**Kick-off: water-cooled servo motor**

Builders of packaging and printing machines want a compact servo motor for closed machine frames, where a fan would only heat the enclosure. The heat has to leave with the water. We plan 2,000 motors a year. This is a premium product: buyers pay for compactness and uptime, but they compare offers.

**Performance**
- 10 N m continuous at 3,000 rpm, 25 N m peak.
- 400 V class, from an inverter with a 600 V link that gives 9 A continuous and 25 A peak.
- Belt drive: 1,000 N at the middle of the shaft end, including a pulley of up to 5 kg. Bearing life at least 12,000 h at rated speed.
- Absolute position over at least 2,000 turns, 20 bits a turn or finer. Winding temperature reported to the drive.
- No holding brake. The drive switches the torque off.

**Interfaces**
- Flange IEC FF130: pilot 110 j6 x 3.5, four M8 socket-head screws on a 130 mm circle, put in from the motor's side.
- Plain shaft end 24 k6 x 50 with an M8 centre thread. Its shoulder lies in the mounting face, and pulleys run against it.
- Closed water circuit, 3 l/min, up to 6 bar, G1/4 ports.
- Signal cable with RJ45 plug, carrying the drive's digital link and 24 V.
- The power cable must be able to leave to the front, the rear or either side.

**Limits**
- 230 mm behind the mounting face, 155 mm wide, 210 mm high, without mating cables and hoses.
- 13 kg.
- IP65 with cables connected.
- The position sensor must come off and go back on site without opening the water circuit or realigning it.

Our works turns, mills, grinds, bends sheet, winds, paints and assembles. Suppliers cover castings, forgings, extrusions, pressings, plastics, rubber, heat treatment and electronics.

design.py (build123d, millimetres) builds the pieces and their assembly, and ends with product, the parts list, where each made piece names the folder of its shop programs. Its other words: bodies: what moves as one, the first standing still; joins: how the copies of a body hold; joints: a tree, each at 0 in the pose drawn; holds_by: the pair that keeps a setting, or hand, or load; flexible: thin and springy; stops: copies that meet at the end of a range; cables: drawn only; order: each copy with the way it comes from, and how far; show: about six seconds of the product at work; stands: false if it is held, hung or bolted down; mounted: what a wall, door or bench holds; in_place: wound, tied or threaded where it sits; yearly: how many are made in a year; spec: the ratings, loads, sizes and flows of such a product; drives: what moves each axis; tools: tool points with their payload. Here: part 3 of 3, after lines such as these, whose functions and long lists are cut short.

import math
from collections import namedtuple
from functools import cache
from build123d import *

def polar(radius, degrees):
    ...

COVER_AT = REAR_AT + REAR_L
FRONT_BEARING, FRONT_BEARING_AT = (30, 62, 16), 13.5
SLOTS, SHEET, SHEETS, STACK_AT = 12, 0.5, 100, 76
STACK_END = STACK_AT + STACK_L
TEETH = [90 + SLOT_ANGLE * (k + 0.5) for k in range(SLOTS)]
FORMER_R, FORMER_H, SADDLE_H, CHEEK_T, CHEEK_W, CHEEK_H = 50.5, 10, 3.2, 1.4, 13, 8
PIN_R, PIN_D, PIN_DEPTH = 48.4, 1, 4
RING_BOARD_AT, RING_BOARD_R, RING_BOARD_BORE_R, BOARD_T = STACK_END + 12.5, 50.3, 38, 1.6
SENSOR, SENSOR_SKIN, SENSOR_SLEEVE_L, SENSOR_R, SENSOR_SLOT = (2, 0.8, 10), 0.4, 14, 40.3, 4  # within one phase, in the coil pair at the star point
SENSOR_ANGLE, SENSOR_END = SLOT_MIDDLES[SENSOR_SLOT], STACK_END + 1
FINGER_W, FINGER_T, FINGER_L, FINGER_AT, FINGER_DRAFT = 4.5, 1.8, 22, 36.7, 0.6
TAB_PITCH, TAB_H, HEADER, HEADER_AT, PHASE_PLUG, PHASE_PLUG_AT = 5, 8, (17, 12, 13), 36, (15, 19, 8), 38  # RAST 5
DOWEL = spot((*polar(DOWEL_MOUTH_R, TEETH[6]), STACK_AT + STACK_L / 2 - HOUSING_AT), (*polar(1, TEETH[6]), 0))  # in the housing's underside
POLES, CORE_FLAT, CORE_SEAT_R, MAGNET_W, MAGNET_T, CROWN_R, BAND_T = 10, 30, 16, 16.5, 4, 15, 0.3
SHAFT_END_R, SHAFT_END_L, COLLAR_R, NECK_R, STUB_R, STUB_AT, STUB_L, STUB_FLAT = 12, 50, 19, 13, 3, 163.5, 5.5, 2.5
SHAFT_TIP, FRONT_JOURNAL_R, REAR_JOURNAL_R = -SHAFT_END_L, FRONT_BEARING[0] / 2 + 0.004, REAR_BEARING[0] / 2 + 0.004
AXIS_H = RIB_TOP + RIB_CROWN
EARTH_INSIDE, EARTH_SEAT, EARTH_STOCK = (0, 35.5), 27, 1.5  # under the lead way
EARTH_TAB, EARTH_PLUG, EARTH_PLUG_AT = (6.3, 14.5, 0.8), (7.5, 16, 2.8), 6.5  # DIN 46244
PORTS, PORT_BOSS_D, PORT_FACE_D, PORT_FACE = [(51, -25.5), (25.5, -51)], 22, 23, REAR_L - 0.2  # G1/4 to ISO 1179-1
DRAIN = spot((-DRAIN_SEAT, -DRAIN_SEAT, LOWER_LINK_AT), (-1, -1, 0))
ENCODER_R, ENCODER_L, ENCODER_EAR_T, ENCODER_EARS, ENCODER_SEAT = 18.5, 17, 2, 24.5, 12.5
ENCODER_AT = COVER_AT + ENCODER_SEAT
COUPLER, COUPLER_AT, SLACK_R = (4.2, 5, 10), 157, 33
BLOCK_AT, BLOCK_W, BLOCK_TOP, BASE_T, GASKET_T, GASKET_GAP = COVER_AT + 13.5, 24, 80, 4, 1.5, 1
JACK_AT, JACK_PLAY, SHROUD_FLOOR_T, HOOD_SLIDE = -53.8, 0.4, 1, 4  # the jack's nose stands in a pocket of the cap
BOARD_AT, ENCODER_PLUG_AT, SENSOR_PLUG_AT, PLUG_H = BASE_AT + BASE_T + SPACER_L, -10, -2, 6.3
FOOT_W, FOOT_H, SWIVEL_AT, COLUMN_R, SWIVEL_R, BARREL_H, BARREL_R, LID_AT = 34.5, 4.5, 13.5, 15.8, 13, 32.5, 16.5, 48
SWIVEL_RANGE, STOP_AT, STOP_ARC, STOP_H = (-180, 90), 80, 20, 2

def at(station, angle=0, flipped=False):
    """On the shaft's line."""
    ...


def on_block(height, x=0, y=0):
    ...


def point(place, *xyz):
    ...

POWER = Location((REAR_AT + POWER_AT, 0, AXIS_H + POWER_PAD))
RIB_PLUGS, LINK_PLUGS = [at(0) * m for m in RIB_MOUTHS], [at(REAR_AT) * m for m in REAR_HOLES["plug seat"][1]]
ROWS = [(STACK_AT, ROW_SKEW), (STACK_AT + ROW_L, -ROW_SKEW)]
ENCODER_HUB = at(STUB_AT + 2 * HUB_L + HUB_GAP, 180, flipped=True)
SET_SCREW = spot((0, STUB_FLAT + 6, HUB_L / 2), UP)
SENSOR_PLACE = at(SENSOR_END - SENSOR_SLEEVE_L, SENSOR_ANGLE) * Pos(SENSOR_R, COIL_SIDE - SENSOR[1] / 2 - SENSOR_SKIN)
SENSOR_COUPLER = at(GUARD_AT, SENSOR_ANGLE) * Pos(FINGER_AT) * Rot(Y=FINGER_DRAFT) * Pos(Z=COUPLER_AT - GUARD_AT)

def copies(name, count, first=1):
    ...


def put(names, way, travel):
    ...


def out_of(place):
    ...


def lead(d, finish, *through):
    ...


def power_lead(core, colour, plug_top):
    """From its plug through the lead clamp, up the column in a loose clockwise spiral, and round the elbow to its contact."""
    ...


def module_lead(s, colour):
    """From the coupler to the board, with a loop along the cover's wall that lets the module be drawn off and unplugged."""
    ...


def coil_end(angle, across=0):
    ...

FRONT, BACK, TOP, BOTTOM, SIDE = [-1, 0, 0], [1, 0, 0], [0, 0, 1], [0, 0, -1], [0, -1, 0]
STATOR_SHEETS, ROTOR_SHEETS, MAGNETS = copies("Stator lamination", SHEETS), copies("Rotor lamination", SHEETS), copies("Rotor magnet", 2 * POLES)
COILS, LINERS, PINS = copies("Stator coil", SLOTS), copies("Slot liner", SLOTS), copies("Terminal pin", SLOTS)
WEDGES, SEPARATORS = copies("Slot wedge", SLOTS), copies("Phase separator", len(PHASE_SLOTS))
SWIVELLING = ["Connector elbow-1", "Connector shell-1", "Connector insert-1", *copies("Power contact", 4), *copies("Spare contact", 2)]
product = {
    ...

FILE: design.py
    "joins": [
        *[[a, b, "glue"] for stack in (STATOR_SHEETS, ROTOR_SHEETS) for a, b in zip(stack, stack[1:])],  # bonding varnish
        *[[sheet, "Stator housing-1", "press"] for sheet in STATOR_SHEETS],  # shrink fit
        *[[sheet, "Shaft-1", "glue"] for sheet in ROTOR_SHEETS],  # retaining compound takes up the play; the key carries the torque
        *[[name, STATOR_SHEETS[SHEETS // 2], "glue"] for name in LINERS],  # impregnating resin, as on the next six lines
        ["Coil former-1", STATOR_SHEETS[0], "glue"], ["Coil former-2", STATOR_SHEETS[-1], "glue"],
        *[[name, end, "glue"] for name in COILS for end in copies("Coil former", 2)],
        *[[name, liner, "glue"] for name, liner in zip(WEDGES, LINERS)],
        *[[name, COILS[(2 * k + 2) % SLOTS], "glue"] for k, name in enumerate(SEPARATORS)],
        ["Sensor sleeve-1", COILS[SENSOR_SLOT + 1], "glue"],
        ["Board guard-1", "Wiring board-1", "glue"],
        *[[name, "Coil former-2", "glue"] for name in PINS],  # epoxy, before winding
        ["Stator dowel-1", "Stator housing-1", "glue"],  # retaining compound, which seals the hole too
        *[[name, "Wiring board-1", "solder"] for name in [*PINS, "Phase header-1"]],
        ["Earth receptacle-1", "Earth lug-1", "press"],
        *[[name, ROTOR_SHEETS[SHEETS // 4 + SHEETS // 2 * (k // POLES)], "glue"] for k, name in enumerate(MAGNETS)],
        *[[f"Rotor band-{k // POLES + 1}", name, "glue"] for k, name in enumerate(MAGNETS)],
        *[[name, "Shaft-1", "press"] for name in ("Balance disc-1", "Balance disc-2", "Seal sleeve-1", "Front bearing inner ring-1", "Rear bearing inner ring-1")],
        ["Balance disc-1", ROTOR_SHEETS[0], "glue"], ["Balance disc-2", ROTOR_SHEETS[-1], "glue"],  # the stack's bonding varnish
        ["Front circlip-1", "Shaft-1", "snap"], ["Rear circlip-1", "Shaft-1", "snap"],
        ["Shaft seal-1", "Bearing cap-1", "press"],
        *[[name, "Stator housing-1", "glue"] for name in copies("Cooling pipe", 8)],  # heat-conducting adhesive
        *[[name, "Front shield-1", "glue"] for name in copies("Cross pipe", 4)],  # anaerobic sealant over the whole length
        *[[name, "Stator housing-1", "press"] for name in copies("Shield dowel", 2)],
        *[[name, "Front shield-1", "press"] for name in copies("Sealing plug", 4) + copies("Drive stud", 2)],
        *[[name, "Rear shield-1", "press"] for name in copies("Sealing plug", 3, 5) + ["Lead clamp-1"]],
        *[[name, "Socket board-1", "solder"] for name in ("Signal jack-1", "Encoder plug-1", "Sensor plug-1")],
        ["Socket cap-1", "Socket hood-1", "glue"], ["Socket base-1", "Encoder cover-1", "glue"],  # flange sealant; screws carry the load
        ["Sensor coupler-1", "Board guard-1", "glue"],  # its fixed half
    ],
    "joints": [
        {"name": "shaft", "type": "hinge", "on": "frame", "moves": "rotor", "at": [FRONT_BEARING_AT + FRONT_BEARING[2] / 2, 0, AXIS_H], "axis": BACK},
        {"name": "swivel", "type": "hinge", "on": "frame", "moves": "connector", "at": point(POWER, 0, 0, SWIVEL_AT), "axis": TOP, "range": list(SWIVEL_RANGE),
         "holds_by": ["Connector foot-1", "Connector elbow-1"]},
    ],
    "stops": [{"joint": "swivel", "at": end, "between": ["Connector elbow-1", "Connector foot-1"]} for end in SWIVEL_RANGE],
    # 220 turns a phase x 0.6 mWb a tooth (magnets at 80 C) x 5 pole pairs x 1.5 x root 2 = 1.4 N m/A;
    # less saturation and 0.3 N m of drag, 10 N m at 7.6 A and 25 N m at 21 A. The speed is the rated one; the limit is 9000 rpm
    "drives": [{"joint": "shaft", "by": ["Stator coil-1", "Rotor magnet-1"], "rated": 10, "peak": 25, "speed": 18000, "brake": False}],
    "tools": [{"on": "Shaft-1", "at": [SHAFT_TIP + SHAFT_END_L / 2, 0, AXIS_H], "payload_kg": 5}],  # a pulley or coupling, estimated
    # Rails and circuits:
    #   U, V, W: the host's inverter, 600 V link, 7.6 A rated, 21 A peak -> power contacts -> 1.5 mm2 leads -> phase plug and header -> wiring board -> pins -> six coil pairs, in star
    #   PE: power contact -> 1.5 mm2 lead -> receptacle -> earth lug on the rear shield. The two small contacts are for the optional brake and stay free
    #   24 V 0.05 A and the link's two pairs: the host's drive -> signal jack -> socket board (fuse, diodes, filter) -> encoder plug -> 8-way cable -> encoder
    #   Pt1000, 0.5 mA: the encoder's own input -> 8-way cable -> socket board -> sensor plug -> two leads -> sensor coupler -> sleeved pair -> slot.
    #     The encoder sends the angle, the temperature and the rating data over its link
    #   Stop: the host's drive switches the torque off; the motor has no stop circuit, brake or fan
    "cables": [
        *[power_lead(phase, colour, PHASE_PLUG_AT + PHASE_PLUG[1]) for phase, colour in zip("UVW", ("brown plastic", "black plastic", "grey plastic"))],
        power_lead("PE", "#9fbf2a plastic", EARTH_INSIDE[1] + EARTH_PLUG_AT + EARTH_PLUG[1]),
        *[lead(0.8, "copper", ("frame", coil_end(a), [0.3, *polar(1, a)]), ("frame", point(at(STACK_END, a), PIN_R, 0, FORMER_H + 1.2), [0.3, *polar(1, a)])) for a in TEETH],
        *[lead(0.8, "copper", ("frame", coil_end(a, 2), [0.5, *polar(1, a + 90)]), ("frame", coil_end(b, -2), [-0.5, *polar(1, b + 90)])) for a, b in zip(TEETH[::2], TEETH[1::2])],
        # the sensor's two cores in their double sleeve, given by its thickness
        lead(SENSOR[1] + 2 * SENSOR_SKIN, "white plastic", ("frame", point(SENSOR_PLACE, 0, 0, SENSOR_SLEEVE_L), BACK),
             ("frame", point(at(RING_BOARD_AT, SENSOR_ANGLE), FINGER_AT - COUPLER[0] / 2, 0, 0), BACK), ("frame", point(SENSOR_COUPLER, -COUPLER[0] / 2, 0, 0), BACK)),
        *[module_lead(s, colour) for s, colour in ((-0.5, "red plastic"), (0.5, "white plastic"))],
        # eight cores side by side, given by their thickness; the fold lets the board be lifted and unplugged
        lead(0.8, "grey plastic", ("frame", point(at(ENCODER_AT), 0, ENCODER_R + 2.5, 3), TOP), ("frame", point(on_block(26), 2.5, -6, 0), SIDE),
             ("frame", point(on_block(30), 2, -15, 0), TOP), ("frame", point(on_block(34), 1.5, -8, 0), [0, 1, 0]), ("frame", point(on_block(38), 1, -2, 0), TOP),
             ("frame", point(on_block(BOARD_AT - PLUG_H), 0, ENCODER_PLUG_AT, 0), TOP)),
    ],
    "order": [
        {"group": "stator", "steps": [
            {"put": STATOR_SHEETS[:1]},
            *[put(name, BACK, 5) for name in STATOR_SHEETS[1:]],
            put(LINERS, BACK, 60),
            put("Coil former-1", FRONT, 15),
            put("Coil former-2", BACK, 15),
            put(PINS, BACK, 15),
            {"put": COILS, "in_place": "wound"},
            put(WEDGES, BACK, 70),
            put(SEPARATORS, BACK, 80),
            put(["Temperature sensor-1", "Sensor sleeve-1"], BACK, 30),
            put("Wiring board-1", BACK, 15),
            put("Phase header-1", BACK, 15),
            put("Board guard-1", BACK, 25),  # then the stator is impregnated and tested at 1.8 kV, the sensor at 4 kV
            put("Sensor coupler-1", BACK, 15)]},
        {"group": "housing", "steps": [
            {"put": ["Stator housing-1"]},
            put("Stator dowel-1", out_of(at(0) * DOWEL), 15),
            put("@stator", BACK, 80),  # into the hot housing, with its notch on the dowel
            put("Shield dowel-1", FRONT, 15),
            put("Shield dowel-2", BACK, 15),
            put(copies("Cooling pipe", 8), BACK, 80),  # they cure in a fixture on the bore and dowels, which sets their places and stand-out
            put(copies("Pipe O-ring", 8), FRONT, 15),
            put(copies("Pipe O-ring", 8, 9), BACK, 15)]},
        {"group": "front", "steps": [
            {"put": ["Front shield-1"]},
            *[put(name, out_of(place), 75) for name, place in zip(copies("Cross pipe", 4), RIB_PLUGS)],  # on a pointed mandrel whose shoulder stops on the chamber's floor
            *[put(name, out_of(place), 20) for name, place in zip(copies("Sealing plug", 4), RIB_PLUGS)],
            put("Front O-ring-1", BACK, 10)]},
        {"group": "cap", "steps": [
            {"put": ["Bearing cap-1"]},
            put("Shaft seal-1", FRONT, 15),
            put("Cap O-ring-1", BACK, 10)]},
        {"group": "rotor", "steps": [
            {"put": ["Shaft-1"]},
            put("Balance disc-1", BACK, 100),
            put("Rotor key-1", TOP, 20),
            *[put(name, BACK, 100) for name in ROTOR_SHEETS],
            put("Balance disc-2", BACK, 50),
            *[put(name, (0, *polar(1, 90 + ROWS[k // POLES][1] + 360 / POLES * k)), 15) for k, name in enumerate(MAGNETS)],
            {"put": ["Rotor band-1"], "in_place": "wound"},
            {"put": ["Rotor band-2"], "in_place": "wound"},
            # once balanced, the shaft stands in the nest on its neck's shoulder, held upright by the bare rear journal
            put("@front", FRONT, 140),  # onto the nest's posts, 0.5 past its place, so that the balls take no force from the press
            put(["Front bearing outer ring-1", "Front bearing inner ring-1"], FRONT, 90),  # pressed by its inner ring until that meets the collar
            put("Front circlip-1", FRONT, 70),
            put("Seal sleeve-1", FRONT, 70),
            put("@cap", FRONT, 70),
            put(copies("Cap screw", 4), FRONT, 25),
            # turned over, the shaft stands on its tip with the flange clear of the nest; the press bears on the inner ring
            put(["Rear bearing inner ring-1", "Rear bearing outer ring-1"], BACK, 30),
            put("Rear circlip-1", BACK, 15)]},

        {"group": "rear", "steps": [
            {"put": ["Rear shield-1"]},
            *[put(name, out_of(place), 20) for name, place in zip(copies("Sealing plug", 3, 5), LINK_PLUGS)],
            put("Drain washer-1", out_of(at(0) * DRAIN), 20),
            put("Drain plug-1", out_of(at(0) * DRAIN), 20),
            put("Rear O-ring-1", FRONT, 10),
            put("Earth lug-1", FRONT, 45),
            put("Earth washer-1", FRONT, 45),
            put("Earth screw-1", FRONT, 45),
            put("Wave spring-1", FRONT, 45)]},
        {"group": "board", "steps": [
            {"put": ["Socket board-1"]},
            put("Signal jack-1", TOP, 10),
            put(["Encoder plug-1", "Sensor plug-1"], BOTTOM, 10)]},
        {"group": "encoder", "steps": [
            {"put": ["Encoder-1", "Encoder shaft-1"]},
            put("Coupling hub-2", FRONT, 15),
            put("Set screw-2", out_of(ENCODER_HUB * SET_SCREW), 15),
            put("Coupling spider-1", FRONT, 15)]},
        {"group": "module", "steps": [
            {"put": ["Encoder cover-1"]},
            put("@encoder", FRONT, 45),
            put(copies("Encoder screw", 2), FRONT, 30),
            put("Cover O-ring-1", FRONT, 10),
            put("Socket base-1", TOP, 10),
            put(copies("Spacer", 2), TOP, 20),
            put("@board", TOP, 20),
            put(copies("Board screw", 2), TOP, 25),
            put("Hood gasket-1", TOP, 30),
            {"put": ["Socket hood-1"], "path": [[0, 0, GASKET_T], [0, -HOOD_SLIDE, 0], [0, 0, 30]]},  # its window goes over the jack's nose
            put("Socket cap-1", SIDE, 15),
            put("Hood screw-1", TOP, 45),
            put(copies("Ledge screw", 2), BOTTOM, 15)]},
        {"put": ["@rotor"]},  # from here on the nest holds the front shield's flange
        put("@housing", BACK, 120),  # on guide rods in two tie holes, with the shaft held at both ends against the magnets' pull
        put("Coupling hub-1", BACK, 15),
        put("Set screw-1", TOP, 15),
        put("@rear", BACK, 60),
        put(copies("Tie screw", 8), FRONT, 150),  # then the water circuit is tested at 9 bar
        # connector, O-ring, clamp, leads, plug and receptacle come as one harness; the spiral's slack lets the connector lie aside while it is plugged in
        put(["Phase plug-1", "Earth receptacle-1"], TOP, 35),
        put("Lead clamp-1", TOP, 15),
        put("Connector O-ring-1", TOP, 10),
        put(["Connector foot-1", *SWIVELLING], TOP, 20),
        put(copies("Connector screw", 2), TOP, 60),
        # the elbow is swivelled aside and these two screws go straight in
        *[{"put": [name], "path": [[0, 0, 10.5], [side, 0, 0]]} for name, side in zip(copies("Connector screw", 2, 3), (-30, 40))],
        # the wide jaw enters only the wide gap; the last test stores the commutation angle in the encoder
        put("@module", BACK, 20),
        put(copies("Cover screw", 4), BACK, 45),
        put("Rating plate-1", SIDE, 10),
        put(copies("Drive stud", 2), SIDE, 10),
    ],
    "show": [
        {"move": {"swivel": -140}, "seconds": 1},
        {"move": {"swivel": 0}, "seconds": 1},
        {"move": {"shaft": 180}, "seconds": 0.6},
        {"move": {"shaft": 0}, "seconds": 0.6},
        {"move": {"shaft": 1440}, "seconds": 3, "steady": True},
    ],
    "stands": False,
    "mounted": ["Front shield-1"],
    "spec": {
        "grams": 11000,
        "size": [255.5, None, None],
        "mates": [["Front shield-1", "PCD 130"], ["Rear shield-1", "G1/4"], ["Shaft-1", "M8"]],
        "volts": 400, "watts": 3100, "ip": 65,  # watts at the shaft; IP65 with both cables plugged in, since the signal plug seals its shroud
        "loads": [{"on": "Shaft-1", "newtons": 1000, "way": BOTTOM, "at": [SHAFT_TIP + SHAFT_END_L / 2, 0, AXIS_H]},
                  {"joint": "shaft", "newton_metres": 25}, {"in": "Cooling pipe-1", "bar": 6}],
        "flows": [{"of": "water with corrosion inhibitor", "bar": 6, "bore": 4,
                   "in": point(at(COVER_AT - 4), *PORTS[0], 0), "out": point(at(COVER_AT - 4), *PORTS[1], 0)}],
    },
}
